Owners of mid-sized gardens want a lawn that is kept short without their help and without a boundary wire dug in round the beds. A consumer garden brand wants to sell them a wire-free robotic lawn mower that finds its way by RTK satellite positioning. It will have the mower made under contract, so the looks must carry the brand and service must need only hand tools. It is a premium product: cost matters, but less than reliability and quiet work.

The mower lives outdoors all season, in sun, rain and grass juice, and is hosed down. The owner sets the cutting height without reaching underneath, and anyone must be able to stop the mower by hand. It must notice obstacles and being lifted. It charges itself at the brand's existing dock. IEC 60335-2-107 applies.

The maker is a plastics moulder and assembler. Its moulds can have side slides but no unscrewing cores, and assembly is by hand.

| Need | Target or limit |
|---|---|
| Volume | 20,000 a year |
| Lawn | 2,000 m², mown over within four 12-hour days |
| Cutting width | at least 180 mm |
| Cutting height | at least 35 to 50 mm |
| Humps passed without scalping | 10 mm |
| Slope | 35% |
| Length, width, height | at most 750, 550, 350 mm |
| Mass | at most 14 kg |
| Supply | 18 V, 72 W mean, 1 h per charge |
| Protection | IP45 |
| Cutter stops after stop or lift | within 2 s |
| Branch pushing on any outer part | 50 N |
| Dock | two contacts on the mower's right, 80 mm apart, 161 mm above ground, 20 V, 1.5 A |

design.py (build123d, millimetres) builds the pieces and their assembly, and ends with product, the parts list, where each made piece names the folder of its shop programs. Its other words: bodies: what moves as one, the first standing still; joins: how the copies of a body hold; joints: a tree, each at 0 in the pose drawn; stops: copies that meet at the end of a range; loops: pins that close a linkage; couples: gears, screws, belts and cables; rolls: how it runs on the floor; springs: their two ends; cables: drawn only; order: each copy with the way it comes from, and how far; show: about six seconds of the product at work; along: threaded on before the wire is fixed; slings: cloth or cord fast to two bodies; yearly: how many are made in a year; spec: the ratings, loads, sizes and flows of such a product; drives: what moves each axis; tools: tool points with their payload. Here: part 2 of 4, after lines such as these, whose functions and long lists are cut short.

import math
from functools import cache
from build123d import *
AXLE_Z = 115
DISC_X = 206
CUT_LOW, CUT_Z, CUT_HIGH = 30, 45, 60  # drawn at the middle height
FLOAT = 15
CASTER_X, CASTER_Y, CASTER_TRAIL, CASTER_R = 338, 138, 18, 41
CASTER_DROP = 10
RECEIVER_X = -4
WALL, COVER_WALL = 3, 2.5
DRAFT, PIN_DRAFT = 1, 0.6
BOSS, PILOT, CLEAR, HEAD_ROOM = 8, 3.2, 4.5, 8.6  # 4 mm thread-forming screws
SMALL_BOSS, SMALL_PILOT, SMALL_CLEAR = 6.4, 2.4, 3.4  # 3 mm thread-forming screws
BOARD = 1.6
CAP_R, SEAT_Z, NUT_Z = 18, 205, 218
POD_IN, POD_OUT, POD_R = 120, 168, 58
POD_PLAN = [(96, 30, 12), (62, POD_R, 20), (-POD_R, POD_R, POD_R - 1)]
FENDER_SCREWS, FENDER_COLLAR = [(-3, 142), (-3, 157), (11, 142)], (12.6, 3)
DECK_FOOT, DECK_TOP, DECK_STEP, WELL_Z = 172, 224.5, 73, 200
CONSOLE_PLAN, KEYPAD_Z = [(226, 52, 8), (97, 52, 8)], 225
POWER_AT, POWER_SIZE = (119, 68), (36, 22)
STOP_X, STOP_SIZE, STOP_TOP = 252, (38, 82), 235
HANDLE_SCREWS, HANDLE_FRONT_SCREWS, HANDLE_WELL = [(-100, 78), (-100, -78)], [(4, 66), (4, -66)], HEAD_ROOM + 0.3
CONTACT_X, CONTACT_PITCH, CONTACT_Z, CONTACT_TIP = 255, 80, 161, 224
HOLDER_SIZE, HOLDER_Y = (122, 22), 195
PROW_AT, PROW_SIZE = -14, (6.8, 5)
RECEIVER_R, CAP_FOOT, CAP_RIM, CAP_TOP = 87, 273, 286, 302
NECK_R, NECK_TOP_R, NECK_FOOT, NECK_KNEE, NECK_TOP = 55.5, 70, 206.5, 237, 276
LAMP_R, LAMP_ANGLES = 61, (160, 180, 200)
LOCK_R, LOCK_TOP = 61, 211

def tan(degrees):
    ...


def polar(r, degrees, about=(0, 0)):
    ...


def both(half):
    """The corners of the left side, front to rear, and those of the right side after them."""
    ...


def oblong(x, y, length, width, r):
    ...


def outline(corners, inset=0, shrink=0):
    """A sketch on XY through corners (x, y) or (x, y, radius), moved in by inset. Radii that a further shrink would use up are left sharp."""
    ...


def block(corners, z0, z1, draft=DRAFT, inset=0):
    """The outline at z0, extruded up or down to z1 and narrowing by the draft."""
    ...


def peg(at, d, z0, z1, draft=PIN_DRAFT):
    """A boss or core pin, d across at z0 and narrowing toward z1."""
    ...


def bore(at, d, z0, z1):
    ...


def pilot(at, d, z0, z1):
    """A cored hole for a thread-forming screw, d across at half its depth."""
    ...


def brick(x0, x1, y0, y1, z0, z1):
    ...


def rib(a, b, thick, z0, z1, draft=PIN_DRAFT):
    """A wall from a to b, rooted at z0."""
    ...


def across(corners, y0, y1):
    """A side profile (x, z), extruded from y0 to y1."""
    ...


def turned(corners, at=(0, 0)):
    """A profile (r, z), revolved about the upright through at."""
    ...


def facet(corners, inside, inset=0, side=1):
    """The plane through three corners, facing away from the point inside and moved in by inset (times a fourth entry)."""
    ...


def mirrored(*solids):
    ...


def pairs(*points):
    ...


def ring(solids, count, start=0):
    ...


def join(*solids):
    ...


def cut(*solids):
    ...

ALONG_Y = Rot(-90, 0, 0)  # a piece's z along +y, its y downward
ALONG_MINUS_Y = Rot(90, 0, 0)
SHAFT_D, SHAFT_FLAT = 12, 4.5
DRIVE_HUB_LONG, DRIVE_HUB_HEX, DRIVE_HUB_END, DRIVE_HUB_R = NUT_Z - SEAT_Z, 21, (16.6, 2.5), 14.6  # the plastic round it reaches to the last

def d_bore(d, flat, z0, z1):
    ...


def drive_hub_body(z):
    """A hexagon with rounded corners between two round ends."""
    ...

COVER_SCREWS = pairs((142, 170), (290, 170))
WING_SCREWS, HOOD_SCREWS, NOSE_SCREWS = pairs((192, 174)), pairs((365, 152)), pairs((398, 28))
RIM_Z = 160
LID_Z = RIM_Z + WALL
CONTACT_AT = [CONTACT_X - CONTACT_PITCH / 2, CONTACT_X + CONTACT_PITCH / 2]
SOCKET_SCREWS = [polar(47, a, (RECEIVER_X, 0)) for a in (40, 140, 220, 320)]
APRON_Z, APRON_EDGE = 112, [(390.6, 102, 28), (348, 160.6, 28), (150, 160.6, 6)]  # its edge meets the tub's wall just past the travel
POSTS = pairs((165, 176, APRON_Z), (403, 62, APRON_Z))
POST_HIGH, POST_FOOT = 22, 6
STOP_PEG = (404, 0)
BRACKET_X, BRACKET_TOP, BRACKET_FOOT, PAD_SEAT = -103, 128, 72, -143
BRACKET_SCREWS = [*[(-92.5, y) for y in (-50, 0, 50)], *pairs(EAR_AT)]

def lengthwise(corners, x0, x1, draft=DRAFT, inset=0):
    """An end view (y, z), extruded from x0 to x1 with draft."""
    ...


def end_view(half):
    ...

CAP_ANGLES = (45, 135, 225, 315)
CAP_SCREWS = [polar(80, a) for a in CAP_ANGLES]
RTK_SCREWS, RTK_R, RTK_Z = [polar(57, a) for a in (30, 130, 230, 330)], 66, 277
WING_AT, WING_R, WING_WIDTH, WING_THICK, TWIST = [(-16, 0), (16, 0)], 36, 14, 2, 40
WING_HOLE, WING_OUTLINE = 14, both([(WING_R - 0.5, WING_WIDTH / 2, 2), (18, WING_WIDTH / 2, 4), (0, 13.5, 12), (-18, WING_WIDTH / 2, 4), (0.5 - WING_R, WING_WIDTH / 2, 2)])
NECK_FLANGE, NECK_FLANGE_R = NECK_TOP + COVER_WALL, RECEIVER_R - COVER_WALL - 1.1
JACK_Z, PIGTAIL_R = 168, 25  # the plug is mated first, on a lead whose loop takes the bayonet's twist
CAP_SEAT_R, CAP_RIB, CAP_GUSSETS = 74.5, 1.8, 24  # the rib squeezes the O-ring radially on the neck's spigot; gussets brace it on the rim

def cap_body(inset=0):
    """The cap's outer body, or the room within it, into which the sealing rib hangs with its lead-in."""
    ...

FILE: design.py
def make_receiver_cap():
    inner = [peg(at, SMALL_BOSS, 290, NECK_FLANGE) + rib(polar(CAP_SEAT_R + 1, a), at, 3, 290, NECK_FLANGE + 1) for at, a in zip(CAP_SCREWS, CAP_ANGLES)]
    inner += ring([rib((CAP_SEAT_R + 1, 0), (RECEIVER_R - 1.5, 0), 1.5, 290, NECK_FLANGE + 1)], CAP_GUSSETS)
    outer, room = cap_body(), cap_body(COVER_WALL)
    with BuildPart() as part:
        join(outer)
        cut(room - inner)
        cut(*[pilot(at, SMALL_PILOT, NECK_FLANGE, NECK_FLANGE + 8.1) for at in CAP_SCREWS], *[bore(polar(LAMP_R, a), 2.65, 285, 300) for a in LAMP_ANGLES])
    return part.part


def make_receiver_neck():
    r, w, floor = NECK_R, COVER_WALL, NECK_FOOT + COVER_WALL
    flare = r + 0.5 + (NECK_TOP_R - r - 0.5) * (NECK_TOP - NECK_KNEE) / (NECK_TOP - 7 - NECK_KNEE)
    with BuildPart() as part:
        join(turned([(5, NECK_FOOT), (28, NECK_FOOT), (28.2, WELL_Z), (30.5, WELL_Z), (30.7, NECK_FOOT), (r, NECK_FOOT), (r + 0.5, NECK_KNEE), (flare, NECK_TOP), (NECK_FLANGE_R, NECK_TOP), (NECK_FLANGE_R, NECK_FLANGE),
                     (73.05, NECK_FLANGE), (73, NECK_FLANGE + 2.5), (flare - 2.2, NECK_FLANGE + 2.5), (flare - 2.7, NECK_TOP), (r + 0.5 - w, NECK_KNEE + 0.5), (r - w, floor, 2), (5, floor)]))
        room = turned([(0, floor), (r - 1, floor), (r - 0.5, NECK_KNEE), (flare - 1, NECK_TOP), (flare - 1, RTK_Z + 1), (0, RTK_Z + 1)])
        join(*[peg(at, SMALL_BOSS + 0.6, 235, RTK_Z) & room for at in RTK_SCREWS])
        join(*[peg(at, SMALL_BOSS, NECK_FOOT + 1, WELL_Z - 0.2) for at in WING_AT])
        # lug for the anti-theft screw
        join(peg((-LOCK_R, 0), 10.4, LOCK_TOP, WELL_Z), block(oblong(-r - 1.5, 0, 7, 7, 0), LOCK_TOP, NECK_FOOT))
        cut(bore((-LOCK_R, 0), CLEAR, LOCK_TOP, WELL_Z), *[bore(at, SMALL_CLEAR, NECK_TOP, NECK_FLANGE) for at in CAP_SCREWS])
        cut(*[pilot(at, SMALL_PILOT, RTK_Z, RTK_Z - 14) for at in RTK_SCREWS], *[pilot(at, SMALL_PILOT, WELL_Z - 0.2, NECK_FOOT + 0.8) for at in WING_AT])
    return part.part


def make_bayonet_plate():
    with BuildPart() as part:
        extrude(outline(WING_OUTLINE), amount=WING_THICK)
        with Locations((0, 0, WING_THICK)):
            Hole(WING_HOLE / 2)
            with Locations(*WING_AT):
                Hole(SMALL_CLEAR / 2)
    return part.part


def make_receiver_socket():
    with BuildPart() as part:
        join(turned([(31, WELL_Z), (NECK_R, WELL_Z), (NECK_R - 0.1, NECK_FOOT), (NECK_R - 2.4, NECK_FOOT), (NECK_R - 2.6, WELL_Z + COVER_WALL), (31, WELL_Z + COVER_WALL)]))
        cut(block(oblong(0, 0, 2 * WING_R + 2, WING_WIDTH + 2, 2), WELL_Z, NECK_FOOT, 0).moved(Rot(0, 0, TWIST)), *[bore((x - RECEIVER_X, y), CLEAR, WELL_Z, NECK_FOOT - 1) for x, y in SOCKET_SCREWS])
    return part.part


# ================================================================ Controls and contacts
STOP_SEAT, STOP_FLANGE, LOBE_Z = 213.5, 219.5, 219
POWER_COLLAR, POWER_BOOT = (17, 3), 16  # the key's round boot is stretched over a collar of the lid
STOP_GUIDES, STOP_MAGNETS = pairs((STOP_X, 28)), pairs((STOP_X, 15))
SCREEN_AT, SCREEN_SIZE = (195, 0), (25, 61)
LCD_LEGS, SOUNDER_AT = pairs((183, 30), (207, 30)), (121, -22)  # the sounder speaks through a port that the keypad's foil seals
KEYS = [(x, y) for x in (160, 143) for y in (26, 9, -9, -26)]
KEYPAD_THICK, KEY_WELL, WINDOW_THICK = 0.2, 13, 1  # the foil dips 0.5 into a key's well under 5 N
CONTACT_THICK, NOSE_Z = 2, 22


def make_stop_button():
    plan, roof = oblong(STOP_X, 0, *STOP_SIZE, 15), STOP_TOP - COVER_WALL
    with BuildPart() as part:
        join(block(plan, STOP_FLANGE - 1, STOP_TOP, 1.5))
        fillet(part.faces().sort_by(Axis.Z)[-1].edges(), 4)
        join(block(plan, STOP_FLANGE - 2, STOP_FLANGE, inset=-2.2))
        room = block(plan, STOP_FLANGE - 2, roof, 1.5, COVER_WALL)
        cut(room.fillet(1.5, room.faces().sort_by(Axis.Z)[-1].edges()))
        join(*[peg(at, 9, roof + 1, STOP_FLANGE - 1.8) for at in STOP_GUIDES], *[peg(at, 9.6, roof + 1, STOP_FLANGE - 1) for at in STOP_MAGNETS], peg((STOP_X, 0), 8, roof + 1, roof - 1.5))
        cut(*[peg(at, 5.55, STOP_FLANGE - 1.8, roof) for at in STOP_GUIDES], *[bore(at, 6.15, STOP_FLANGE - 1, STOP_FLANGE + 2) + peg(at, 5, STOP_FLANGE + 2, roof) for at in STOP_MAGNETS])
    return part.part


def make_power_key():
    plan, top = oblong(*POWER_AT, *POWER_SIZE, 6), DECK_TOP + 3.5
    with BuildPart() as part:
        join(block(plan, LOBE_Z + 1, top, 2))
        fillet(part.faces().sort_by(Axis.Z)[-1].edges(), 1.5)
        join(block(plan, LOBE_Z, DECK_TOP - COVER_WALL + 0.7, inset=-2))
        cut(block(plan, LOBE_Z, top - 1.8, 2, 1.5) - block(oblong(*POWER_AT, POWER_BOOT + 4, POWER_SIZE[1], 0), top, LOBE_Z - 1), bore(POWER_AT, POWER_BOOT, LOBE_Z, top - 1.8))
        join(peg(POWER_AT, 4.4, top - 1, SWITCH_TOP))
    return part.part


def make_keypad():
    with BuildPart() as part:
        with BuildSketch():
            add(outline(both(CONSOLE_PLAN), 1))
            with Locations(SCREEN_AT):
                RectangleRounded(SCREEN_SIZE[0] + 6.4, SCREEN_SIZE[1] + 6.4, 2.2, mode=Mode.SUBTRACT)
        extrude(amount=KEYPAD_THICK)
    return part.part


def make_key_mat():
    """Eight plungers on a web: they carry a finger's push from the keypad to the switches."""
    web = KEYPAD_Z - COVER_WALL
    with BuildPart() as part:
        join(block(oblong(sum(x for x, _ in KEYS) / len(KEYS), 0, 36, 71, 7), web, web - 1.2))
        join(*[peg(at, 4.6, web - 0.5, end) for at in KEYS for end in (KEYPAD_Z, SWITCH_TOP)])
    return part.part


def make_window():
    with BuildPart() as part:
        with BuildSketch():
            RectangleRounded(SCREEN_SIZE[0] + 6, SCREEN_SIZE[1] + 6, 2)
        extrude(amount=WINDOW_THICK)
    return part.part


def holder_noses(inset=0):
    plinths = [block(oblong(x, 0, 40, 20, 9.5), 1 - 2 * inset, 9 - inset, 12, inset * 0.6) for x in CONTACT_AT]
    return [plinth + block(oblong(x, 0, 28, 14, 5), 1 - 2 * inset, NOSE_Z - inset, 5, inset * 0.9) for x, plinth in zip(CONTACT_AT, plinths)]


def make_contact_holder():
    with BuildPart() as part:
        join(block(oblong(CONTACT_X, 0, *HOLDER_SIZE, 10.5), 0, COVER_WALL), *holder_noses())
        # a prow behind each contact
        join(*[block(oblong(x + PROW_AT, 0, *PROW_SIZE, 2), 8, CONTACT_TIP - HOLDER_Y, 2) for x in CONTACT_AT])
        cut(*[nose - peg((x + 7, 0), SMALL_BOSS, NOSE_Z, 0) for x, nose in zip(CONTACT_AT, holder_noses(COVER_WALL))])
        cut(*[pilot((x + 7, 0), SMALL_PILOT, 0, 14) for x in CONTACT_AT], *[brick(x - 7.1, x + 1.1, -0.1 - CONTACT_THICK / 2, CONTACT_THICK / 2 + 0.1, 10, 30) for x in CONTACT_AT])
    return part.part


CONTACT_OUTLINE = [(-11, NOSE_Z, 1), (-7, NOSE_Z), (-7, NOSE_Z - 6, 1), (-6.1, NOSE_Z - 8, 1), (-6.1, -12, 1), (0.1, -12, 1), (0.1, NOSE_Z - 8, 1), (1, NOSE_Z - 6, 1), (1, NOSE_Z), (14, NOSE_Z, 1),
                   (12, CONTACT_TIP - HOLDER_Y, 2), (-7, CONTACT_TIP - HOLDER_Y, 2)]


def make_contact():
    with BuildPart() as part:
        extrude(outline(CONTACT_OUTLINE), amount=CONTACT_THICK)
    return part.part


# ================================================================ Tub and lid
FLOOR_Z, BELLY_Z, BELLY_END, TUB_REAR, TUB_SIDE = 100, 58, 92, -84, 85
TUB_PLAN = [(385, 100, 22), (345, 155, 22), (135, 155, 18), (110, 130, 16), (110, TUB_SIDE, 11), (TUB_REAR, TUB_SIDE, 14)]
FLANGE, FLANGE_Z, SEAL_D, SEAL_FITTED, SEAL_OUT, GROOVE = 6, 153, 4, 2.6, 1.5, 4  # a sponge cord, which pushes back with 0.3 N a mm
LID_SCREWS = [STOP_PEG, *pairs((393.5, 86), (378.5, 123.5), (310, 163.5), (265, 163.5), (215, 163.5), (116.5, 148.5), (101.5, 112), (6, 93.5)), *BRACKET_SCREWS]
BAY_PLAN, BAY_Z = oblong(-13, 0, 90, 124, 5), 108
PLUG_BAY_PLAN, PLUG_BAY_Z, PLUG_AT = oblong(46, 0, 46, 110, 5), 87, (54, -16)
STRAP_SCREWS, HATCH_SCREWS = [(-68, 0), (41, 0)], pairs((-71, 74), (77, 74))
MOTOR_X, MOTOR_D, MOTOR_LONG = 60, 42, 82
POD_SCREWS = pairs((50, 27), (84, 16))
DECK_HOLE_R, CLAMP_R, CLAMP_SCREWS = 56.5, 71.5, [polar(67, a, (DISC_X, 0)) for a in range(0, 360, 60)]
CLAMP_Z = FLOOR_Z + WALL + 1
FLOOR_RIBS, LOOM_NOTCHES, LOOM_Z = (160, 225, 290), [(102, 4), (109, 2), (114, 2)], FLOOR_Z + WALL + 4.5  # the leads are pressed into notches (y, width) of the ribs
MAIN_AT, MAIN_SIZE, MAIN_Z, MAIN_SCREWS = (-20, 0), (104, 140), 120, pairs((-50, 53), (24, 53))
FRONT_AT, FRONT_SIZE, FRONT_Z, FRONT_SCREWS = (361, 0), (32, 140), 112, pairs((353, 60))
DISPLAY_Z, DISPLAY_SCREWS = 206.4, [*pairs((129, 35), (217, 35)), (106, 57)]
SWITCH_TOP = DISPLAY_Z + BOARD + 5.2  # 0.1 over the switches
DISPLAY_PLAN = [(262, 41, 3), (134, 41, 2), (134, 76, 3), (102, 76, 3), (102, -41, 3), (262, -41, 3)]
HALL_SIZE, HALL_SENSOR = (28, 14), 11
FENCE_LONG, FENCE_THICK, FENCE_GAP = 16, 2.2, 0.2  # beside each Hall board
HALL_PLACES = [(CASTER_X, CASTER_Y - 21, 138, 90), (CASTER_X, 21 - CASTER_Y, 138, -90), (249, -78.5, 112, 90)]  # x, y, z, heading
MAIN_SOCKETS = {"battery": (25, -16), "right motor": (25, -37), "left motor": (25, 37), "cutting motor": (25, 12), "charge": (8, -62), "lift motor": (-14, -63), "receiver": (-34, -63),
                "front": (4, 63), "rain": (-14, 63), "display": (-33, 63)}
FRONT_SOCKETS = {"main": (352, 36), "left lift": (368, 58), "right lift": (368, -58), "home": (352, -40)}
DISPLAY_SOCKETS, HALL_SOCKET, RTK_SOCKET = {"main": (112, -8), "lcd": (218, 0)}, 9, (34, 0)
AERIAL_SOCKET = (25, -43)
TOWER_TOP, BUSH_D, BUSH_LONG = 124, 13, 10.4  # a bush is longer than the stem's drop, so it stays captive
FRAME_Z, FRAME_SCREWS = 111, [(300, 33), (333, 33), (333, -44), (286, -78)]
LIFT_AT, LIFT_MOTOR_AT, LIFT_FOOT = (272, -52), (296, -52), 108
DOME_PLAN, DOME_Z = [(345, 62, 12), (322, 83, 12), (93, 83, 10)], 200
GROMMETS, VENT_AT = [(246, -122), (264, -122), (246, 122)], (-58, 30)


def tub_step(inset=0):
    """The floor steps up over the cutting deck."""
    return across([(BELLY_END - 0.8 - inset, 40), (BELLY_END - inset, FLOOR_Z + inset, 3 + inset), (420, FLOOR_Z + inset), (420, 40)], -200, 200)


def tub_body(inset=0):
    return block(both(TUB_PLAN), RIM_Z, BELLY_Z + inset, inset=inset) - tub_step(inset)


def bay(inset=0):
    return block(BAY_PLAN, BELLY_Z - 1, BAY_Z + inset, inset=-inset) + block(PLUG_BAY_PLAN, BELLY_Z - 1, PLUG_BAY_Z + inset, inset=-inset)


def on_axle(solids, side=1):
    return [s.moved(Pos(0, 0, AXLE_Z) * (ALONG_Y if side > 0 else ALONG_MINUS_Y)) for s in solids]


def pod_seat_holes():
    motor = (MOTOR_X, 0)
    return [peg(motor, MOTOR_D + 2, POD_IN, TUB_SIDE - 6), bore(motor, MOTOR_D + 4.8, POD_IN, POD_IN - 1.55), *[peg(at, PILOT + 0.2, POD_IN, TUB_SIDE + 0.5) for at in POD_SCREWS]]


def toward_tub(at, inset):
    return outline(both(TUB_PLAN), inset).outer_wire().closest_points(Vector(*at[:2]))[0] - Vector(*at[:2])


def lug(at, d, z0, z1, root=None):
    """A rounded tab from the flange out to at."""
    way, half = toward_tub(at, 1.5 - FLANGE), (root or d) / 2
    return block([(way.length, half), (-d / 2, d / 2, d / 2 - 0.3), (-d / 2, -d / 2, d / 2 - 0.3), (way.length, -half)], z0, z1, PIN_DRAFT).moved(Pos(*at[:2]) * Rot(0, 0, math.degrees(math.atan2(way.Y, way.X))))


def web(at, foot):
    """Ties a loaded boss to the tub's wall."""
    way = toward_tub(at, 2)
    return rib(at[:2], (at[0] + way.X, at[1] + way.Y), 3, RIM_Z - 1, foot)


def post_wells():
    return [peg(at, HEAD_ROOM + 1, RIM_Z, at[2] + POST_HIGH + WALL) + bore(at, CLEAR, RIM_Z, at[2] + POST_HIGH) for at in POSTS]


def hall_fence(at):
    """A wall along a Hall board's edge, tied to its boss, keeps the board from turning on its one screw."""
    x, y, z = at[:3]
    back = x - HALL_SIZE[1] / 2 - FENCE_GAP - FENCE_THICK / 2 + (z - FLOOR_Z) * tan(PIN_DRAFT)
    return rib((back, y - FENCE_LONG / 2), (back, y + FENCE_LONG / 2), FENCE_THICK, FLOOR_Z, z + BOARD) + rib((back, y), (x, y), FENCE_THICK, FLOOR_Z, z - 2)


def make_tub():
    plan, floor, r = both(TUB_PLAN), FLOOR_Z + WALL, BUSH_D / 2 - 0.04
    bush_seats = [(0, FLOOR_Z), (r, FLOOR_Z), (r, FLOOR_Z + 7), (r - 0.3, (FLOOR_Z + TOWER_TOP) / 2), (r, TOWER_TOP - 7), (r, TOWER_TOP), (0, TOWER_TOP)]
    notches = [block(oblong(x, y, 6, d + 0.2, 0), floor + 9, floor + 2) for x in FLOOR_RIBS[:2] for y, d in LOOM_NOTCHES]
    with BuildPart() as part:
        # shell, with the flange and the battery bay
        join(tub_body(), block(plan, RIM_Z, FLANGE_Z, inset=-FLANGE), block(plan, FLANGE_Z, FLANGE_Z - 1.6, 76, -FLANGE + (RIM_Z - FLANGE_Z) * tan(DRAFT)))
        # bosses round the flange: lid, rear bracket, handle, bumper posts and the bumper's stop peg
        join(*[lug(at, BOSS, RIM_Z, RIM_Z - 4) + peg(at, BOSS - 0.3, RIM_Z - 1, BRACKET_TOP if at in BRACKET_SCREWS else 108 if at == STOP_PEG else RIM_Z - 16) for at in LID_SCREWS],
             *[lug(at, BOSS + 2, RIM_Z, RIM_Z - 4) + peg(at, BOSS + 0.4, RIM_Z - 1, RIM_Z - 16) for at in HANDLE_SCREWS],
             *[lug(at, 16, RIM_Z, RIM_Z - 4) + peg(at, 15, RIM_Z - 1, at[2] + POST_HIGH) for at in POSTS])
        join(web(STOP_PEG, APRON_Z + 2), *[web(at, RIM_Z - 15) for at in HANDLE_SCREWS], *[web(at, BRACKET_TOP + 1) for at in BRACKET_SCREWS], *[web(at, at[2] + POST_HIGH + 1) for at in POSTS])
        # collars and bosses for the pods
        seat = [peg((MOTOR_X, 0), MOTOR_D + 8.4, TUB_SIDE - 2.5, POD_IN), *[peg(at, BOSS + 0.6, TUB_SIDE - 2.5, POD_IN) for at in POD_SCREWS]]
        seat += [rib((MOTOR_X + (x - MOTOR_X) * 0.8, y * 0.8), (x, y), 6.6, TUB_SIDE - 2.5, POD_IN - 2) for x, y in POD_SCREWS]
        join(*on_axle(seat), *on_axle(seat, -1), *[peg(at, SMALL_BOSS, FLOOR_Z + 1, FLOOR_Z - 4) for at in CLAMP_SCREWS])
        inner = [bay(WALL), *[peg(at, BOSS + 0.3, BELLY_Z, BELLY_Z + 16) for at in HATCH_SCREWS + STRAP_SCREWS[:1]], *[peg(at, SMALL_BOSS + 0.3, BAY_Z, MAIN_Z) for at in MAIN_SCREWS],
                 *[peg(at, SMALL_BOSS + 0.3, FLOOR_Z, FRONT_Z) for at in FRONT_SCREWS], *[peg(at, SMALL_BOSS + 0.6, FLOOR_Z, at[2]) + hall_fence(at) for at in HALL_PLACES], *[peg(at, BOSS + 0.3, FLOOR_Z, FRAME_Z) for at in FRAME_SCREWS],
                 *[peg(at, BUSH_D + 6.4, FLOOR_Z, TOWER_TOP) for at in pairs((CASTER_X, CASTER_Y))], peg(LIFT_AT, 11, FLOOR_Z, LIFT_FOOT),
                 *mirrored(rib((125, 95), (342, 95), 2, FLOOR_Z + 1, floor + 9), *[rib((x, 95), (x, 160), 2, FLOOR_Z + 1, floor + 9) - notches for x in FLOOR_RIBS]),
                 *[peg(at, SMALL_BOSS - 0.6, FLOOR_Z + 1, CLAMP_Z) for at in CLAMP_SCREWS]]
        cut(tub_body(WALL) - inner, block(plan, RIM_Z, RIM_Z - GROOVE, inset=-SEAL_OUT - GROOVE / 2) - block(plan, RIM_Z - GROOVE - 1, RIM_Z + 1, inset=-SEAL_OUT + GROOVE / 2))
        cut(bay() - peg(STRAP_SCREWS[1], BOSS + 0.6, PLUG_BAY_Z + 1, BELLY_Z))
        cut(*on_axle(pod_seat_holes()), *on_axle(pod_seat_holes(), -1), bore((DISC_X, 0), 2 * DECK_HOLE_R, FLOOR_Z, floor), block(oblong(*PLUG_AT, 12, 20, 1), PLUG_BAY_Z, PLUG_BAY_Z + WALL, 0),
            *[pilot(at, PILOT, RIM_Z, RIM_Z - 14.5) for at in LID_SCREWS + HANDLE_SCREWS], peg(STOP_PEG, 4, 108, RIM_Z - 18), *[pilot(at, PILOT, BRACKET_TOP, BRACKET_TOP + 14.5) for at in BRACKET_SCREWS], *post_wells(),
            *[pilot(at, PILOT, BELLY_Z, BELLY_Z + 13.5) for at in HATCH_SCREWS + STRAP_SCREWS[:1]], peg(STRAP_SCREWS[1], PILOT + 0.15, BELLY_Z, PLUG_BAY_Z), *[pilot(at, SMALL_PILOT, MAIN_Z, BAY_Z + 2.5) for at in MAIN_SCREWS],
            *[pilot(at, SMALL_PILOT, FRONT_Z, floor) for at in FRONT_SCREWS], *[pilot(at, SMALL_PILOT, at[2], max(at[2] - 14, floor)) for at in HALL_PLACES], *[peg(at, 2.8, FLOOR_Z, at[2] - 16.5) for at in HALL_PLACES[:2]], *[pilot(at, PILOT, FRAME_Z, FLOOR_Z + 1.3) for at in FRAME_SCREWS],
            *[pilot(at, SMALL_PILOT, CLAMP_Z, FLOOR_Z - 3) for at in CLAMP_SCREWS], *[turned(bush_seats, at) for at in pairs((CASTER_X, CASTER_Y))], bore(LIFT_AT, 5.3, LIFT_FOOT, floor))
    return part.part


def make_seal():
    path = outline(both(TUB_PLAN), -SEAL_OUT).outer_wire()
    with BuildPart() as part:
        with BuildSketch(Plane(path @ 0, z_dir=path % 0)):
            Circle(SEAL_D / 2)
        sweep(path=path)
    return part.part


def lid_domes(inset=0):
    """Dome over the cutting unit, console, seats of the power key and the stop button, tower of the receiver's jack."""
    foot = RIM_Z + 1 - 2 * inset
    dome = block(both(DOME_PLAN), foot, DOME_Z - inset, inset=inset).split(facet([(300, 0, DOME_Z), (300, 9, DOME_Z), (345, 0, DOME_Z - 10)], (200, 0, 170), inset), Keep.BOTTOM)
    return [dome.fuse(block(both(CONSOLE_PLAN), DOME_Z - 4, KEYPAD_Z - inset, PIN_DRAFT, inset - 0.2), block([(140, 40), (140, 82, 6), (97.5, 82, 8), (97.5, 40)], DOME_Z - 4, LOBE_Z - inset, PIN_DRAFT, inset),
                      block(oblong(246, 0, 55, 93, 8), DOME_Z - 4, STOP_SEAT - inset, inset=inset)), peg((RECEIVER_X, 0), 34 - 2 * inset, foot, JACK_Z - inset, 3),
            *[peg(at, 14 - 2 * inset, foot, WELL_Z - 18 - inset, 2) for at in SOCKET_SCREWS]]


def make_lid():
    plan, cover_lugs = both(TUB_PLAN), COVER_SCREWS + WING_SCREWS + HOOD_SCREWS + NOSE_SCREWS
    with BuildPart() as part:
        join(block(plan, RIM_Z, LID_Z, 0, -FLANGE), *[lug(at, BOSS + 1, RIM_Z, LID_Z) for at in LID_SCREWS], *[lug(at, BOSS + 1, RIM_Z, LID_Z, 20) for at in cover_lugs], *lid_domes())
        # the tongue that presses the seal
        join(block(plan, RIM_Z + 1, RIM_Z - GROOVE + SEAL_FITTED, inset=-SEAL_OUT - 1.3) - block(plan, RIM_Z - 3, RIM_Z + 2, inset=-SEAL_OUT + 1.3))
        cut(*lid_domes(COVER_WALL))
        # the power key's collar, with a lead-in
        r, top = POWER_COLLAR[0] / 2, LOBE_Z + POWER_COLLAR[1]
        join(turned([(r - 1.5, LOBE_Z), (r, LOBE_Z), (r, top - 1), (r - 0.7, top), (r - 1.4, top)], POWER_AT))
        join(*[peg(at, BOSS + 0.4, WELL_Z - 19, WELL_Z - COVER_WALL) for at in SOCKET_SCREWS], *[peg(at, BOSS + 0.3, RIM_Z + 1, DECK_FOOT - WALL) + peg(at, BOSS + 0.3, RIM_Z + 1, RIM_Z - 4) for at in HANDLE_FRONT_SCREWS],
             *[peg(at, SMALL_BOSS + 0.3, (KEYPAD_Z if abs(at[1]) < 48 else LOBE_Z) - 1, DISPLAY_Z + BOARD) for at in DISPLAY_SCREWS], *[peg(at, 5.2, STOP_SEAT - 1, STOP_SEAT + 14.8) for at in STOP_GUIDES], peg((STOP_X, 0), 8, STOP_SEAT - 1, STOP_SEAT + 1.5))
        cut(*[bore(at, CLEAR, RIM_Z, LID_Z) for at in LID_SCREWS + cover_lugs], *[pilot(at, PILOT, WELL_Z - COVER_WALL, WELL_Z - 18) for at in SOCKET_SCREWS], *[pilot(at, PILOT, DECK_FOOT - WALL, RIM_Z - 2) for at in HANDLE_FRONT_SCREWS],
            *[pilot(at, SMALL_PILOT, DISPLAY_Z + BOARD, DISPLAY_Z + BOARD + 8.5) for at in DISPLAY_SCREWS], *[bore(at, KEY_WELL, KEYPAD_Z - 4, KEYPAD_Z) for at in [*KEYS, SOUNDER_AT]], block(oblong(*SCREEN_AT, *SCREEN_SIZE, 1), KEYPAD_Z - 4, KEYPAD_Z, 0),
            bore(POWER_AT, 8, LOBE_Z - 4, LOBE_Z), bore((RECEIVER_X, 0), 16, JACK_Z - 4, JACK_Z), *[bore(at, 10, RIM_Z, LID_Z) for at in [*GROMMETS, VENT_AT]])
    return part.part


# ================================================================ Battery bay but for the hatch and the box
HATCH_PLAN, HATCH_PAN, HATCH_Z = oblong(2.5, 0, 167, 162, 9), oblong(-1, 0, 146, 128, 10), 50
SPONGE, SPONGE_FITTED, SPONGE_WIDTH, HATCH_LIP, HATCH_RIM = 4, 2.5, 5, 1.5, 47  # soft EPDM sponge, which pushes back with 40 kPa
HATCH_SEAT = BELLY_Z - SPONGE_FITTED
STRAP_THICK, STRAP_WIDTH, STRAP_END = 1.5, 22, 11

BOX_PLAN, BOX_TOP, BOX_LIP, PACK_SIZE, PACK_AT = oblong(-13, 0, 80, 118, 5), BAY_Z - 2.3, 41.5, (68, 95, 40), (-13, 7)
LEAD_AT = (24.7, -48, BELLY_Z + 20)


def make_hatch():
    seat = HATCH_SEAT
    with BuildPart() as part:
        # a rim below stiffens the edge between the screws; a lip above locates the gasket
        join(block(HATCH_PLAN, seat, HATCH_RIM))
        cut(block(HATCH_PLAN, HATCH_RIM, seat - WALL, inset=COVER_WALL - 0.2))
        join(block(HATCH_PAN, seat - 1, HATCH_Z, 8, -WALL), block(HATCH_PAN, seat, BELLY_Z - 0.5, inset=-HATCH_LIP), *[peg(at, 7.6, seat - 1, BELLY_Z) for at in HATCH_SCREWS])
        cut(block(HATCH_PAN, seat, BELLY_Z, 0), block(HATCH_PAN, seat, HATCH_Z + COVER_WALL, 8), block(oblong(0, 0, 26, 40, 3), HATCH_Z, HATCH_Z + 0.5), *[bore(at, CLEAR, HATCH_Z, BELLY_Z) for at in HATCH_SCREWS])
    return part.part


def make_hatch_gasket():
    with BuildPart() as part:
        with BuildSketch():
            add(outline(HATCH_PAN, -HATCH_LIP - SPONGE_WIDTH))
            add(outline(HATCH_PAN, -HATCH_LIP), mode=Mode.SUBTRACT)
        extrude(amount=SPONGE)
    return part.part


def make_retaining_plate():
    (rear, _), (front, _) = STRAP_SCREWS
    with BuildPart() as part:
        with BuildSketch():
            with Locations(((rear + front) / 2, 0)):
                RectangleRounded(front - rear + STRAP_END, STRAP_WIDTH, 3)
            with Locations(*STRAP_SCREWS):
                Circle(CLEAR / 2, mode=Mode.SUBTRACT)
        extrude(amount=STRAP_THICK)
    return part.part


def box_slot():
    """The way out for the battery's lead."""
    return block(oblong(*LEAD_AT[:2], 12, 9, 0), BOX_TOP, LEAD_AT[2] - 4)


def make_battery_box():
    (x, y), (long, wide, _) = PACK_AT, PACK_SIZE
    with BuildPart() as part:
        join(block(BOX_PLAN, BOX_TOP, BELLY_Z, PIN_DRAFT), block(BOX_PLAN, BOX_TOP, BOX_TOP - 2, inset=-1.5))
        walls = [rib((x - 45, y - wide / 2 - 1.4), (x + 45, y - wide / 2 - 1.4), 2.2, BELLY_Z, BOX_TOP - 12), *[rib((x + side * (long / 2 + 0.2), y + at), (x + side * 45, y + at), 2, BELLY_Z, BOX_TOP - 12) for side in (1, -1) for at in (-30, 30)],
                 *[rib((x + at, y + wide / 2 + 0.1), (x + at, 62), 2, BELLY_Z, BOX_TOP - 12) for at in (-18, 18)]]
        cut(block(BOX_PLAN, BOX_TOP, BELLY_Z + 2, PIN_DRAFT, 2) - walls)
        cut(box_slot())
    return part.part


def box_lid_windows():
    """The windows through which the barbs are formed."""
    return [block(oblong(PACK_AT[0] + side * (BOX_LIP - 0.8), 0, 2.4, 12, 0), BOX_TOP + 2, BOX_TOP - 2.1, 2, -0.15) for side in (1, -1)]


def make_battery_box_lid():
    (x, y), top, lip = PACK_AT, BOX_TOP + 2, BOX_LIP
    with BuildPart() as part:
        join(block(BOX_PLAN, BOX_TOP, top, inset=-1.5), *[rib((x - 30, y + at), (x + 30, y + at), 2, BOX_TOP + 1, BELLY_Z + 2 + PACK_SIZE[2]) for at in (-18, 18)])
        cut(*[block(oblong(x + a, y + b, 24, 26, 3), BOX_TOP, top, 0) for a in (-17, 17) for b in (-35, 0, 35)])
        for side in (1, -1):
            barb = [(lip + 1, BOX_TOP - 2.1), (lip - 0.6, BOX_TOP - 2.1), (lip - 0.6, BOX_TOP - 2.6), (lip + 0.3, BOX_TOP - 5), (lip + 1, BOX_TOP - 5)]
            join(block(oblong(x + side * (lip - 1), 0, 6, 18, 0), BOX_TOP, top), block(oblong(x + side * (lip + 1.1), 0, 1.8, 18, 0), BOX_TOP, BOX_TOP - 6), across([(x + side * r, z) for r, z in barb], -5.5, 5.5))
        cut(*box_lid_windows())
    return part.part


# ================================================================ Wheel drive but for the pod (z is the distance from the mower's middle)
MODULE, PINION_TEETH, GEAR_TEETH, PLANETARY = 1.25, 20, 76, 27
PINION_BACKLASH = 0.35  # half of it comes off each tooth: the steel pinion gives the mesh most of its play
GEAR_Z, GEAR_FACE, BEARINGS_Z, SHAFT_SEAL_Z, COLLAR_D, SHAFT_END, SHAFT_TIP = 127, 8, (140, 174), 182, 17, 124, 230  # two 6001-2RS, 12 x 28 x 8
GASKET, GASKET_FITTED = 2, 1.2  # closed-cell NBR sponge, soft enough not to bow the cover between its screws
POD_RIM = POD_IN + WALL + GASKET_FITTED
POD_COVER_SCREWS = [polar(52.2, a) for a in (115, 180, 245)]
POD_CORINGS = [(FENDER_SCREWS[0][0], 149.5, 6.6), (FENDER_SCREWS[0][0], 162.9, 3.4), (FENDER_SCREWS[2][0], 155.4, 18.4)]
POD_SEAT, SEAL_SEAT, POD_NOSE, POD_COLLAR = 27.92, 28, 190, 7.4  # the seal's seat is H8, as DIN 3760 asks
POD_WINDOW = both([(92.9, 9.3, 1), (77.3, 9.3, 6), (77.3, 20.3, 3), (43.3, 20.3, 6), (43.3, POD_R - 3.1, 1), (3.1 - POD_R, POD_R - 3.1, POD_R - 4.1)])  # the gasket runs round the four screws that pass through the pod
MOTOR_SCREWS = [polar(17.5, a, (MOTOR_X, 0)) for a in (45, 135, 225, 315)]  # 42 mm planetary gearbox: four M4 on a circle of 35


def teeth(module, count, start=0, backlash=0.15):
    """The outline of an involute spur gear with a pressure angle of 20 degrees."""
    pitch = module * count / 2
    base, root, tip = pitch * math.cos(math.radians(20)), pitch - 1.25 * module, pitch + module
    involute = lambda r: math.tan(a := math.acos(min(base / r, 1))) - a
    half = lambda r: math.degrees((math.pi * module - backlash) / (4 * pitch) + involute(pitch) - involute(r))
    edges = []
    for k in range(count):
        at = start + 360 * k / count
        up, down = ([polar(r, at + side * half(r)) for r in (root, pitch, tip)] for side in (-1, 1))
        edges += [Edge.make_three_point_arc(*up), Edge.make_line(up[2], down[2]), Edge.make_three_point_arc(*down[::-1]), Edge.make_line(down[0], polar(root, at + 360 / count - half(root)))]
    return Face(Wire(edges))


def pod_body(inset=0):
    body = block(both(POD_PLAN), POD_RIM - inset, POD_OUT - inset, inset=inset - inset * tan(DRAFT))
    return body.fillet(4.5 - inset, body.faces().sort_by(Axis.Z)[-1].edges())


def pod_fender_holes():
    """Pilots, and the corings between them, in the top and in the bottom: the same pod serves both sides."""
    holes = [pilot(at, PILOT, POD_R, POD_R - 11) for at in FENDER_SCREWS] + [block(oblong(x, z, 4.2, long, 1.2), POD_R, POD_R - 11, PIN_DRAFT) for x, z, long in POD_CORINGS]
    return mirrored(*[Plane.XZ * hole for hole in holes])


def make_pod():
    (low, high), r = BEARINGS_Z, POD_SEAT / 2
    with BuildPart() as part:
        join(pod_body(), peg((0, 0), 34.6, POD_OUT - 1, POD_NOSE))
        inner = [peg((0, 0), 34.6, POD_OUT, low), *[rib(polar(16, a), polar(r, a), 2.4, POD_OUT, low + 6) for a, r in ((0, 96), (145, POD_R), (215, POD_R))],
                 *[block(oblong(x, side * (POD_R - 5), 8.8, 17, 2), POD_OUT, low - 3, PIN_DRAFT) for x in {x for x, _ in FENDER_SCREWS} for side in (1, -1)]]
        cut(pod_body(WALL) - inner)
        join(*[peg(at, HEAD_ROOM + 5.4, POD_OUT - 1, POD_RIM) + bore(at, POD_COLLAR, POD_RIM, POD_IN + WALL) for at in POD_SCREWS], *[rib((x, y), (x * 1.07, y * 1.07), 4.4, POD_OUT - 4, POD_RIM + 2.5) for x, y in POD_COVER_SCREWS],
             *[peg(at, SMALL_BOSS - 0.2, POD_OUT - 2, POD_IN + WALL) for at in POD_COVER_SCREWS])
        cut(turned([(0, low), (14.3, low), (r, low + 0.5), (r, low + 8), (13, low + 8), (12.8, (low + high) / 2), (13, high), (r, high), (r, SHAFT_SEAL_Z),
                    (SEAL_SEAT / 2, SHAFT_SEAL_Z), (SEAL_SEAT / 2, POD_NOSE - 1), (SEAL_SEAT / 2 + 0.4, POD_NOSE), (0, POD_NOSE)]),
            *[peg(at, HEAD_ROOM + 0.8, POD_OUT, POD_IN + 2 * WALL) + bore(at, CLEAR, POD_IN, POD_OUT) for at in POD_SCREWS], *[pilot(at, SMALL_PILOT, POD_IN + WALL, POD_IN + 17) for at in POD_COVER_SCREWS], *pod_fender_holes())
    return part.part


def make_pod_cover():
    plan = both(POD_PLAN)
    with BuildPart() as part:
        extrude(Pos(0, 0, POD_IN) * outline(plan), amount=WALL)
        # spigot that locates the motor in the pod's rim, broken at the screw bosses and the gasket's tongues
        join(*(block(plan, POD_IN + 1, POD_RIM + 2, inset=WALL + 0.05) - block(plan, POD_RIM + 3, POD_IN, inset=WALL + 2) - [peg(at, SMALL_BOSS + 2.5, 130, 118) for at in POD_COVER_SCREWS] - mirrored(block(oblong(72, 40, 60, 64, 0), 130, 118))).solids())
        cut(bore((MOTOR_X, 0), 25.1, POD_IN, POD_RIM), *[bore(at, CLEAR, POD_IN, POD_RIM) for at in MOTOR_SCREWS + POD_SCREWS], *[bore(at, SMALL_CLEAR, POD_IN, POD_RIM) for at in POD_COVER_SCREWS])
    return part.part


def make_pod_gasket():
    with BuildPart() as part:
        with BuildSketch():
            add(outline(both(POD_PLAN)))
            add(outline(POD_WINDOW), mode=Mode.SUBTRACT)
            with Locations(*POD_SCREWS):
                Circle(POD_COLLAR / 2, mode=Mode.SUBTRACT)
        extrude(amount=GASKET)
    return part.part


def make_wheel_gear():
    top = GEAR_Z + GEAR_FACE
    with BuildPart() as part:
        extrude(Pos(0, 0, GEAR_Z) * teeth(MODULE, GEAR_TEETH), amount=GEAR_FACE)
        cut(turned([(10, GEAR_Z + 3.5), (42, GEAR_Z + 3.5), (42.3, top), (9.7, top)]))
        join(peg((0, 0), 2 * DRIVE_HUB_R, GEAR_Z + 1, BEARINGS_Z[0] - 1), *ring([rib((13, 0), (43, 0), 2.2, GEAR_Z + 3, top - 0.5)], 6))
        cut(drive_hub_body(GEAR_Z))
    return part.part


def make_pinion():
    with BuildPart() as part:
        extrude(Pos(0, 0, GEAR_Z - 1) * teeth(MODULE, PINION_TEETH, 180 / PINION_TEETH, PINION_BACKLASH), amount=GEAR_FACE + 2)
        cut(d_bore(8.06, 3.03, GEAR_Z - 1, GEAR_Z + GEAR_FACE + 1))
    return part.part


CLIP_GROOVE = (GEAR_Z - 1.4, GEAR_Z - 0.25, 9)  # DIN 6799, size 9
SHAFT_STEPS = (BEARINGS_Z[1] + 8, SEAT_Z, NUT_Z - 1)  # the last step ends short of the hub's face, so that the nut clamps the hub
SEAL_LEAD_IN = (1.1, 3)  # a cone of 20 degrees opens the seal's lip, which goes on from outside


def make_wheel_shaft():
    r, (a, b, groove), (collar, seat, thread) = SHAFT_D / 2, CLIP_GROOVE, SHAFT_STEPS
    with BuildPart() as part:
        join(turned([(0, SHAFT_END), (r - 0.5, SHAFT_END), (r, SHAFT_END + 0.5), (r, a), (groove / 2, a), (groove / 2, b), (r, b), (r, collar),
                     (COLLAR_D / 2, collar), (COLLAR_D / 2, seat - SEAL_LEAD_IN[1]), (COLLAR_D / 2 - SEAL_LEAD_IN[0], seat), (r, seat),
                     (r, thread - 0.5), (r - 0.5, thread), (3.1, thread), (3.1, thread + 2), (4, thread + 2), (4, SHAFT_TIP - 0.8), (3.2, SHAFT_TIP), (0, SHAFT_TIP)]))
        cut(brick(SHAFT_FLAT, 9, -9, 9, SHAFT_END, BEARINGS_Z[0]), brick(SHAFT_FLAT, 9, -9, 9, seat, SHAFT_TIP))
    return part.part


# ================================================================ Casters (origin on the ground under the stem)
CASTER_HALF, CASTER_BEARINGS = 27, (-9, 6)  # two 608-2RS, 8 x 22 x 7
CASTER_SCREWS, CASTER_SEAT, CASTER_PLAY = [(0, 28), (0, -28)], 21.92, 0.3
FORK_OUT, FORK_IN, FORK_FOOT, FORK_TOP = 40, 30, 85, FLOOR_Z - 1.5
STEM_D, STEM_TOP, STEM_CLIP = 10, 142, TOWER_TOP + 1.5 + CASTER_DROP
PIN_D, PIN_GRIP, LEVER_GRIP, PIN_HEAD = 8, 49, 56.6, (12, 2)
PIN_GROOVE = (7, 0.95)  # DIN 6799, size 7


def caster_shell(inset=0):
    """Half of the ball, on +z."""
    return turned([(0, -inset), (CASTER_R - inset, -inset), (CASTER_R - 0.6 - inset, 9, 30 - inset), (CASTER_R - 9 - inset * 0.75, 24 - inset * 0.75, 14 - inset), (17, CASTER_HALF - inset), (0, CASTER_HALF - inset)])


def make_caster_wheel():
    (low, high), r = CASTER_BEARINGS, CASTER_SEAT / 2
    with BuildPart() as part:
        join(caster_shell())
        cut(caster_shell(WALL) - [peg((0, 0), 39, CASTER_HALF, high + 4, 3), *[peg(at, SMALL_BOSS + 0.4, CASTER_HALF, 0) for at in CASTER_SCREWS]])
        join(peg((0, 0), 28, high + 5, low), turned([(CASTER_R - 3, 0), (CASTER_R - 3.4, 0), (CASTER_R - 3.6, -2), (CASTER_R - 4.8, -2), (CASTER_R - 5.1, 16), (CASTER_R - 3, 8)]))
        cut(turned([(0, low), (11.3, low), (r, low + 0.5), (r, low + 7), (10, low + 7), (9.9, 0), (10, high), (r, high), (r, high + 6.5), (11.3, high + 7), (15.8, high + 7), (16.5, CASTER_HALF), (0, CASTER_HALF)]), *[pilot(at, SMALL_PILOT, 0, 14) for at in CASTER_SCREWS])
    return part.part


def make_caster_cap():
    with BuildPart() as part:
        join(caster_shell())
        cut(caster_shell(WALL) - [peg(at, 10.6, CASTER_HALF, 0) for at in CASTER_SCREWS])
        cut(*[peg(at, 6.8, CASTER_HALF, COVER_WALL) + bore(at, SMALL_CLEAR, 0, 5) for at in CASTER_SCREWS])
    return part.part


def sideways(solid):
    """A solid drawn over (x, z) and along y."""
    return Plane.XZ * solid.mirror(Plane.XY)


def make_caster_fork():
    axle, middle = (-CASTER_TRAIL, CASTER_R), (FORK_FOOT + FORK_TOP) / 2
    leg = [(-CASTER_TRAIL - 17, CASTER_R - 15, 14), (-CASTER_TRAIL + 13, CASTER_R - 15, 14), (11, 78, 20), (9.5, FORK_FOOT + 3), (-9.5, FORK_FOOT + 3), (-CASTER_TRAIL - 13, CASTER_R + 12, 20)]
    with BuildPart() as part:
        join(sideways(block(leg, FORK_OUT, FORK_IN)))
        cut(sideways(block([*leg[:3], (9.5, FORK_FOOT + 2), (-9.5, FORK_FOOT + 2), leg[-1]], FORK_IN, FORK_OUT - WALL, inset=WALL)))
        join(sideways(peg(axle, 15, FORK_OUT - 1, CASTER_BEARINGS[1] + 8)), sideways(bore(axle, 12, FORK_OUT - 1, CASTER_BEARINGS[1] + 7 + CASTER_PLAY)), sideways(rib((-14, 48), (-1, FORK_FOOT), 2.4, FORK_OUT - 1, FORK_IN + 0.5)))
        join(sideways(block(oblong(0, middle + 1, 18.4, FORK_TOP - FORK_FOOT + 2.4, 0), FORK_OUT, 0, PIN_DRAFT)) & brick(-20, 20, -20, 50, FORK_FOOT - 1, FORK_TOP), bore((0, 0), 17.5, FORK_FOOT + 0.25, FORK_TOP))
        cut(sideways(block(oblong(0, middle, 12.4, 7.6, 1), FORK_OUT, 8.5, PIN_DRAFT)), sideways(bore(axle, PIN_D - 0.05, 0, FORK_OUT)), bore((0, 0), STEM_D - 0.08, FORK_FOOT - 1, FORK_TOP + 1))
    return part.part


STEM_PROFILE = [(0, FORK_FOOT), (STEM_D / 2 - 0.5, FORK_FOOT), (STEM_D / 2, FORK_FOOT + 0.5), (STEM_D / 2, STEM_CLIP), (4, STEM_CLIP), (4, STEM_CLIP + 1.05), (STEM_D / 2, STEM_CLIP + 1.05), (STEM_D / 2, STEM_TOP - 0.5),
                (STEM_D / 2 - 0.5, STEM_TOP), (3.05, STEM_TOP), (3.05, STEM_TOP - 3), (0, STEM_TOP - 3)]


def make_caster_stem():
    with BuildPart() as part:
        join(turned(STEM_PROFILE))
    return part.part


def make_caster_bush():
    with BuildPart() as part:
        join(turned([(STEM_D / 2 + 0.4, -1.5), (8.5, -1.5), (8.5, 0), (BUSH_D / 2, 0), (BUSH_D / 2, 6.6), (BUSH_D / 2 - 0.3, 7.4), (BUSH_D / 2 - 0.4, BUSH_LONG), (STEM_D / 2 + 0.26, BUSH_LONG), (STEM_D / 2 + 0.2, 6), (STEM_D / 2 + 0.1, 5.5), (STEM_D / 2 + 0.1, -1.2)]))
    return part.part


def pin_profile(grip):
    r, (head, high), (groove, wide) = PIN_D / 2, PIN_HEAD, PIN_GROOVE
    return [(0, high), (head / 2 - 0.4, high), (head / 2, high - 0.4), (head / 2, 0), (r, 0), (r, -grip), (groove / 2, -grip), (groove / 2, -grip - wide), (r, -grip - wide), (r, -grip - 2), (r - 0.5, -grip - 2.5), (0, -grip - 2.5)]


def make_pivot_pin():
    with BuildPart() as part:
        join(turned(pin_profile(PIN_GRIP)))
    return part.part


def make_lever_pin():
    with BuildPart() as part:
        join(turned(pin_profile(LEVER_GRIP)))
    return part.part


# ================================================================ Cutting unit but for guard, disc and blades
GUARD_PLAN, GUARD_Z, GUARD_FOOT = [(316, 54, 12), (262, 130, 12), (262, 160, 8), (98, 160, 8)], CUT_Z + 18, CUT_Z - 2
CUP_R, CUP_Z, CUP_FLOOR, CUP_TOP, CUP_NOTCH = 35.8, GUARD_Z + WALL, 76, 166, 151
CUTTER_Z, CUTTER_D, CUTTER_LONG, CUTTER_SEAL = CUP_FLOOR + 4, 60, 62, 52  # an O-ring under the motor's face runs round its screws
CUTTER_SCREWS, GUARD_SCREWS = ([polar(r, start + 90 * k, (DISC_X, 0)) for k in range(4)] for r, start in ((22, 45), (27.5, 0)))
CUP_PIVOT_X, ARM, PIVOTS_Z, ARM_HALF, CHEEK_Y = 250, 75, (133, 158), 20, (20.2, 24.5)
FRAME_PIVOT_X, ARM_BORE = CUP_PIVOT_X + ARM, PIN_D + 0.05
SPRING_PEGS, SPRING_Y, SPRING_HORN = [(CUP_PIVOT_X, 145.5), (FRAME_PIVOT_X - 3, 177)], 34, 5
NUT_TOP, NUT_HIGH, SHELF_Z, LIFT_PITCH = 140, 16, 172, 1.25
LEVER_IN, LEVER_OUT, FINGER_AT, FLOAT_ANGLE = -28, -32, 30, round(math.degrees(math.asin(FLOAT / ARM)), 1)
HOME_MAGNET = (249, -58)
LIFT_TEETH, LIFT_GEAR_Z = (30, 18), SHELF_Z + WALL + 2.5
LIFT_MOTOR_SCREWS = [polar(8.5, a, LIFT_MOTOR_AT) for a in (90, 270)]  # 25 mm gearmotor: two M3, 17 apart
DISC_R, DISC_Z, BLADE_R, BLADES = 84, CUT_Z + 1.2, 75, 3
BLADE_LONG, BLADE_WIDE, BLADE_THICK, BLADE_HOLE, BLADE_HEEL, BLADE_BEVEL = 36, 18, 0.8, 7, 11, 2
HUB_R, HUB_FLANGE, HUB_TOP, HUB_SCREWS = 20, DISC_Z + 6, GUARD_Z - 1.5, [polar(14.5, 60 + 120 * k) for k in range(3)]
HUB_FOOT, SPINDLE_END, SET_SCREW_Z = HUB_FLANGE - WALL, HUB_FLANGE - 0.5, HUB_FLANGE + 3.4  # a screw draws the floor of the hub's bore against the spindle's end


def make_guard():
    plan, top = both(GUARD_PLAN), GUARD_Z + WALL
    with BuildPart() as part:
        join(block(plan, GUARD_FOOT, top, 2))
        ribs = mirrored(*[rib((100, y), (end, y), 2, top - 1, GUARD_Z - 5) for y, end in ((112, 276), (136, 262))])
        cut(block(plan, GUARD_FOOT - 1, GUARD_Z, 2, WALL) - ribs, guard_trim(), guard_notch())
        cut(bore((DISC_X, 0), 22.4, GUARD_Z, top), *[bore(at, CLEAR, GUARD_Z, top) for at in GUARD_SCREWS])
    return part.part


def guard_trim():
    """Front and rear stay open for the grass; the sides come down past the blades."""
    return lengthwise(end_view([(150, GUARD_FOOT - 5), (146, GUARD_Z - 6)]), 80, 330, 0)


def guard_notch():
    """The way for a key to the hub's set screw."""
    return lengthwise(end_view([(7, GUARD_Z - 7), (5, GUARD_Z - 2.5, 2)]), 300, 330, 0)


def cup_pin_holes(x=CUP_PIVOT_X, reach=30):
    return [sideways(bore((x, z), PIN_D - 0.05, -CHEEK_Y[1] - 1, reach)) for z in PIVOTS_Z]


def spring_peg(at, way):
    """A horn at its tip, up or down, keeps the spring's hook on."""
    x, z = at
    return sideways(peg(at, 5.4, CHEEK_Y[0] + 2, SPRING_Y + 6)) + block(oblong(x, SPRING_Y + 4.5, 4, 2.6, 0.8), z, z + way * SPRING_HORN)


def cup_notch():
    return block(oblong(DISC_X - CUP_R, 0, 14, 9, 1), CUP_TOP, CUP_NOTCH)


def make_motor_cup():
    low, high = PIVOTS_Z
    with BuildPart() as part:
        # the motor's screws lie under the floor, between the nose that holds the seal and the skirt that the bellows is clamped on
        join(turned([(0, CUP_Z - 3.5), (10.9, CUP_Z - 3.5), (11.1, CUP_FLOOR, 1), (CUP_R - 3.9, CUP_FLOOR), (CUP_R - 3.7, CUP_Z + 1), (CUP_R - 1.05, CUP_Z + 1, 0.5), (CUP_R, CUP_TOP), (0, CUP_TOP)], (DISC_X, 0)))
        join(*[peg(at, BOSS + 0.3, CUP_FLOOR + 1, CUP_Z) for at in GUARD_SCREWS], *[s.moved(Pos(DISC_X, 0)) for s in ring([rib((10, 0), (CUP_R - 3, 0), 2.2, CUP_FLOOR + 1, CUP_Z + 2)], 4)])
        # two cheeks for the float arms
        cheek = across([(DISC_X + 20, CUP_TOP), (CUP_PIVOT_X + 8.5, CUP_TOP), (CUP_PIVOT_X + 8, low - 8.5, 7), (DISC_X + 20, low - 8.5)], 0, 40) & rib((220, sum(CHEEK_Y) / 2), (270, sum(CHEEK_Y) / 2), CHEEK_Y[1] - CHEEK_Y[0], CUP_TOP + 1, 120)
        join(*mirrored(cheek), spring_peg(SPRING_PEGS[0], -1))
        cut(turned([(0, CUP_Z - 3.5), (7.97, CUP_Z - 3.5), (7.97, CUP_Z + 1.5), (7.2, CUP_Z + 1.5), (7.35, CUTTER_Z - 2.1), (11.05, CUTTER_Z - 2.1), (11.05, CUTTER_Z),
                    *[(CUTTER_SEAL / 2 + r, CUTTER_Z - deep) for r, deep in ((-0.3, 0), (-0.25, 1.55), (2.25, 1.55), (2.3, 0))], (CUP_R - 4, CUTTER_Z, 1), (CUP_R - WALL, CUP_TOP), (0, CUP_TOP)], (DISC_X, 0)))
        cut(*cup_pin_holes(), *[bore(at, CLEAR, CUP_FLOOR, CUTTER_Z) for at in CUTTER_SCREWS], *[pilot(at, PILOT, CUP_Z, CUP_FLOOR + 0.5) for at in GUARD_SCREWS], cup_notch())
    return part.part


# EPDM of 40 Shore A: its thin, long folds roll over the whole travel with under 2 N, against 6 N of weight that the spring leaves
BELLOWS_WALL, BELLOWS_RIM, BELLOWS_NECK = 0.8, 1.3, (35.2, CUP_Z + 9.5)
BELLOWS_EDGE, BELLOWS_BEAD = 63.6, 1  # the ring squeezes only a narrow bead, which doesn't bow the floor between the screws
BELLOWS_FOLDS = [(35.3, BELLOWS_NECK[1], 6), (39, 111, 2.2), (49, 83, 2), (54.3, FLOOR_Z + WALL + BELLOWS_RIM / 2, 1.5)]  # the middle of the wall: r, z, radius


def make_bellows():
    (r, top), half, floor = BELLOWS_NECK, BELLOWS_RIM / 2, FLOOR_Z + WALL
    with BuildPart() as part:
        with BuildSketch(Plane.XZ):
            with BuildLine():
                FilletPolyline((r, CUP_Z + half), *[fold[:2] for fold in BELLOWS_FOLDS], (BELLOWS_EDGE - BELLOWS_BEAD / 2, floor + half), radius=[fold[2] for fold in BELLOWS_FOLDS])
            trace(line_width=BELLOWS_WALL)
            # the neck with its lip, and the flange's bead
            add(outline([(r - 3, CUP_Z), (r + half, CUP_Z), (r + half + 0.1, top - 0.5), (r - half + 0.1, top - 0.5), (r - half, CUP_Z + BELLOWS_RIM), (r - 3, CUP_Z + BELLOWS_RIM)]))
            add(outline(oblong(BELLOWS_EDGE - BELLOWS_BEAD / 2, floor + half, BELLOWS_BEAD, BELLOWS_RIM, 0)))
        revolve(axis=Axis.Z)
    return part.part


def make_clamp_ring():
    with BuildPart() as part:
        with BuildSketch():
            Circle(CLAMP_R)
            Circle(DECK_HOLE_R, mode=Mode.SUBTRACT)
            with Locations(*[(x - DISC_X, y) for x, y in CLAMP_SCREWS]):
                Circle(SMALL_CLEAR / 2, mode=Mode.SUBTRACT)
        extrude(amount=STRAP_THICK)
    return part.part


def make_float_arm():
    with BuildPart() as part:
        for end in (ARM_HALF, -ARM_HALF):
            join(*[peg((x, 0), 13.4, 0, end) for x in (0, ARM)], rib((5, 0), (ARM - 5, 0), 3.2, 0, end * 0.95))
        join(block(oblong(ARM / 2, 0, ARM - 9, 9, 0), -1.2, 1.2, 0))
        # reamed, so that the disc stays level within a quarter of a degree
        cut(*[bore((x, 0), ARM_BORE, -ARM_HALF, ARM_HALF) for x in (0, ARM)])
    return part.part


TOWER_PLAN = oblong(286, LIFT_AT[1], 56, 36, 6)


def nut_slot():
    return lengthwise([(LIFT_AT[1] + s * w, z) for s, w, z in ((-1, 2.7, FRAME_Z - 1), (1, 2.7, FRAME_Z - 1), (1, 2.2, NUT_TOP + CUT_HIGH - CUT_Z + 1), (-1, 2.2, NUT_TOP + CUT_HIGH - CUT_Z + 1))], 250, 266, 0)


def make_lift_frame():
    x, top = FRAME_PIVOT_X, SPRING_PEGS[1][1] + 7
    with BuildPart() as part:
        join(block([(340, 40, 6), (293, 40, 6), (293, -30), (266, -32, 3), (266, -72, 3), (280, -85, 5), (293, -85, 5), (340, -50, 6)], FRAME_Z, FRAME_Z + WALL), block(TOWER_PLAN, FRAME_Z, SHELF_Z + WALL, PIN_DRAFT))
        cheek = across([(x - 28, FRAME_Z + 1), (x + 12, FRAME_Z + 1), (x + 9, top, 6), (x - 11, top, 6)], 0, 40) & rib((280, 22.2), (345, 22.2), 4.4, FRAME_Z, top + 1)
        join(*mirrored(cheek), rib((x + 9.5, -22), (x + 9.5, 22), 3.4, FRAME_Z + 1, 150), spring_peg(SPRING_PEGS[1], 1))
        cut(block(TOWER_PLAN, FRAME_Z, SHELF_Z, PIN_DRAFT, WALL), nut_slot(), *cup_pin_holes(x), *[bore(at, CLEAR, FRAME_Z, FRAME_Z + WALL) for at in FRAME_SCREWS])
        cut(bore(LIFT_AT, 6.25, SHELF_Z, SHELF_Z + WALL), bore(LIFT_MOTOR_AT, 7.1, SHELF_Z, SHELF_Z + WALL), *[bore(at, SMALL_CLEAR, SHELF_Z, SHELF_Z + WALL) for at in LIFT_MOTOR_SCREWS])
    return part.part


LIFT_SCREW_PROFILE = [(0, LIFT_FOOT - 4.2), (2.1, LIFT_FOOT - 4.2), (2.5, LIFT_FOOT - 3.8), (2.5, LIFT_FOOT), (3.3, LIFT_FOOT), (4, LIFT_FOOT + 0.7), (4, SHELF_Z - 1.1), (3.3, SHELF_Z - 0.4), (3, SHELF_Z - 0.4), (3, LIFT_GEAR_Z + 6.6), (2.6, LIFT_GEAR_Z + 7), (0, LIFT_GEAR_Z + 7)]


def make_lift_screw():
    with BuildPart() as part:
        join(turned(LIFT_SCREW_PROFILE))
    return part.part


def lever_slot():
    return brick(-60, CUP_PIVOT_X + 5 - LIFT_AT[0], -3, 3, PIVOTS_Z[0] - 2.05, PIVOTS_Z[0] + 2.05)


def make_lift_nut():
    foot, magnet = NUT_TOP - NUT_HIGH, (HOME_MAGNET[0] - LIFT_AT[0], HOME_MAGNET[1] - LIFT_AT[1])
    with BuildPart() as part:
        join(peg((0, 0), 14.6, foot, NUT_TOP), rib((-5, 0), (CUP_PIVOT_X - 5 - LIFT_AT[0], 0), 3.8, foot, NUT_TOP), peg(magnet, 9.4, foot, foot + 4.6))
        cut(bore((0, 0), 8, foot, NUT_TOP), bore(magnet, 6.15, foot, foot + 3), lever_slot())
    return part.part


def make_lift_lever():
    """The lower arm rests on one finger, and floats up as far as the other."""
    rest = 3.2 / 2 + (LEVER_IN - 0.5) * tan(PIN_DRAFT) + 2.1
    finger = lambda side: block(oblong(FINGER_AT, side * rest, 14, 4.2, 1), LEVER_IN - 0.5, -10, PIN_DRAFT)
    with BuildPart() as part:
        join(block([(ARM + 7, 7, 6), (-5.5, 5.5, 5), (-5.5, -5.5, 5), (FINGER_AT - 10, -19, 4), (FINGER_AT + 12, -15, 4), (ARM + 7, -7, 6)], LEVER_IN, LEVER_OUT))
        join(peg((ARM, 0), 13, LEVER_IN - 1, -CHEEK_Y[1] - 0.1), peg((0, 0), 9.4, LEVER_OUT + 1, LEVER_IN - 11), finger(1), finger(-1).rotate(Axis((ARM, 0, 0), (0, 0, 1)), FLOAT_ANGLE))
        cut(bore((ARM, 0), PIN_D + 0.15, LEVER_OUT, -20), peg((0, 0), 4.4, LEVER_IN, LEVER_OUT), bore((0, 0), 3.98, LEVER_OUT, LEVER_IN - 11))
    return part.part


def make_lift_gear():
    with BuildPart() as part:
        extrude(teeth(1, LIFT_TEETH[0]), amount=5)
        cut(turned([(6, 2.5), (11.5, 2.5), (11.7, 5), (5.8, 5)]), bore((0, 0), 5.92, 0, 5))
    return part.part


def make_lift_pinion():
    with BuildPart() as part:
        extrude(teeth(1, LIFT_TEETH[1], 180 / LIFT_TEETH[1]), amount=4.5)
        cut(d_bore(3.94, 1.47, 0, 4.5))
    return part.part
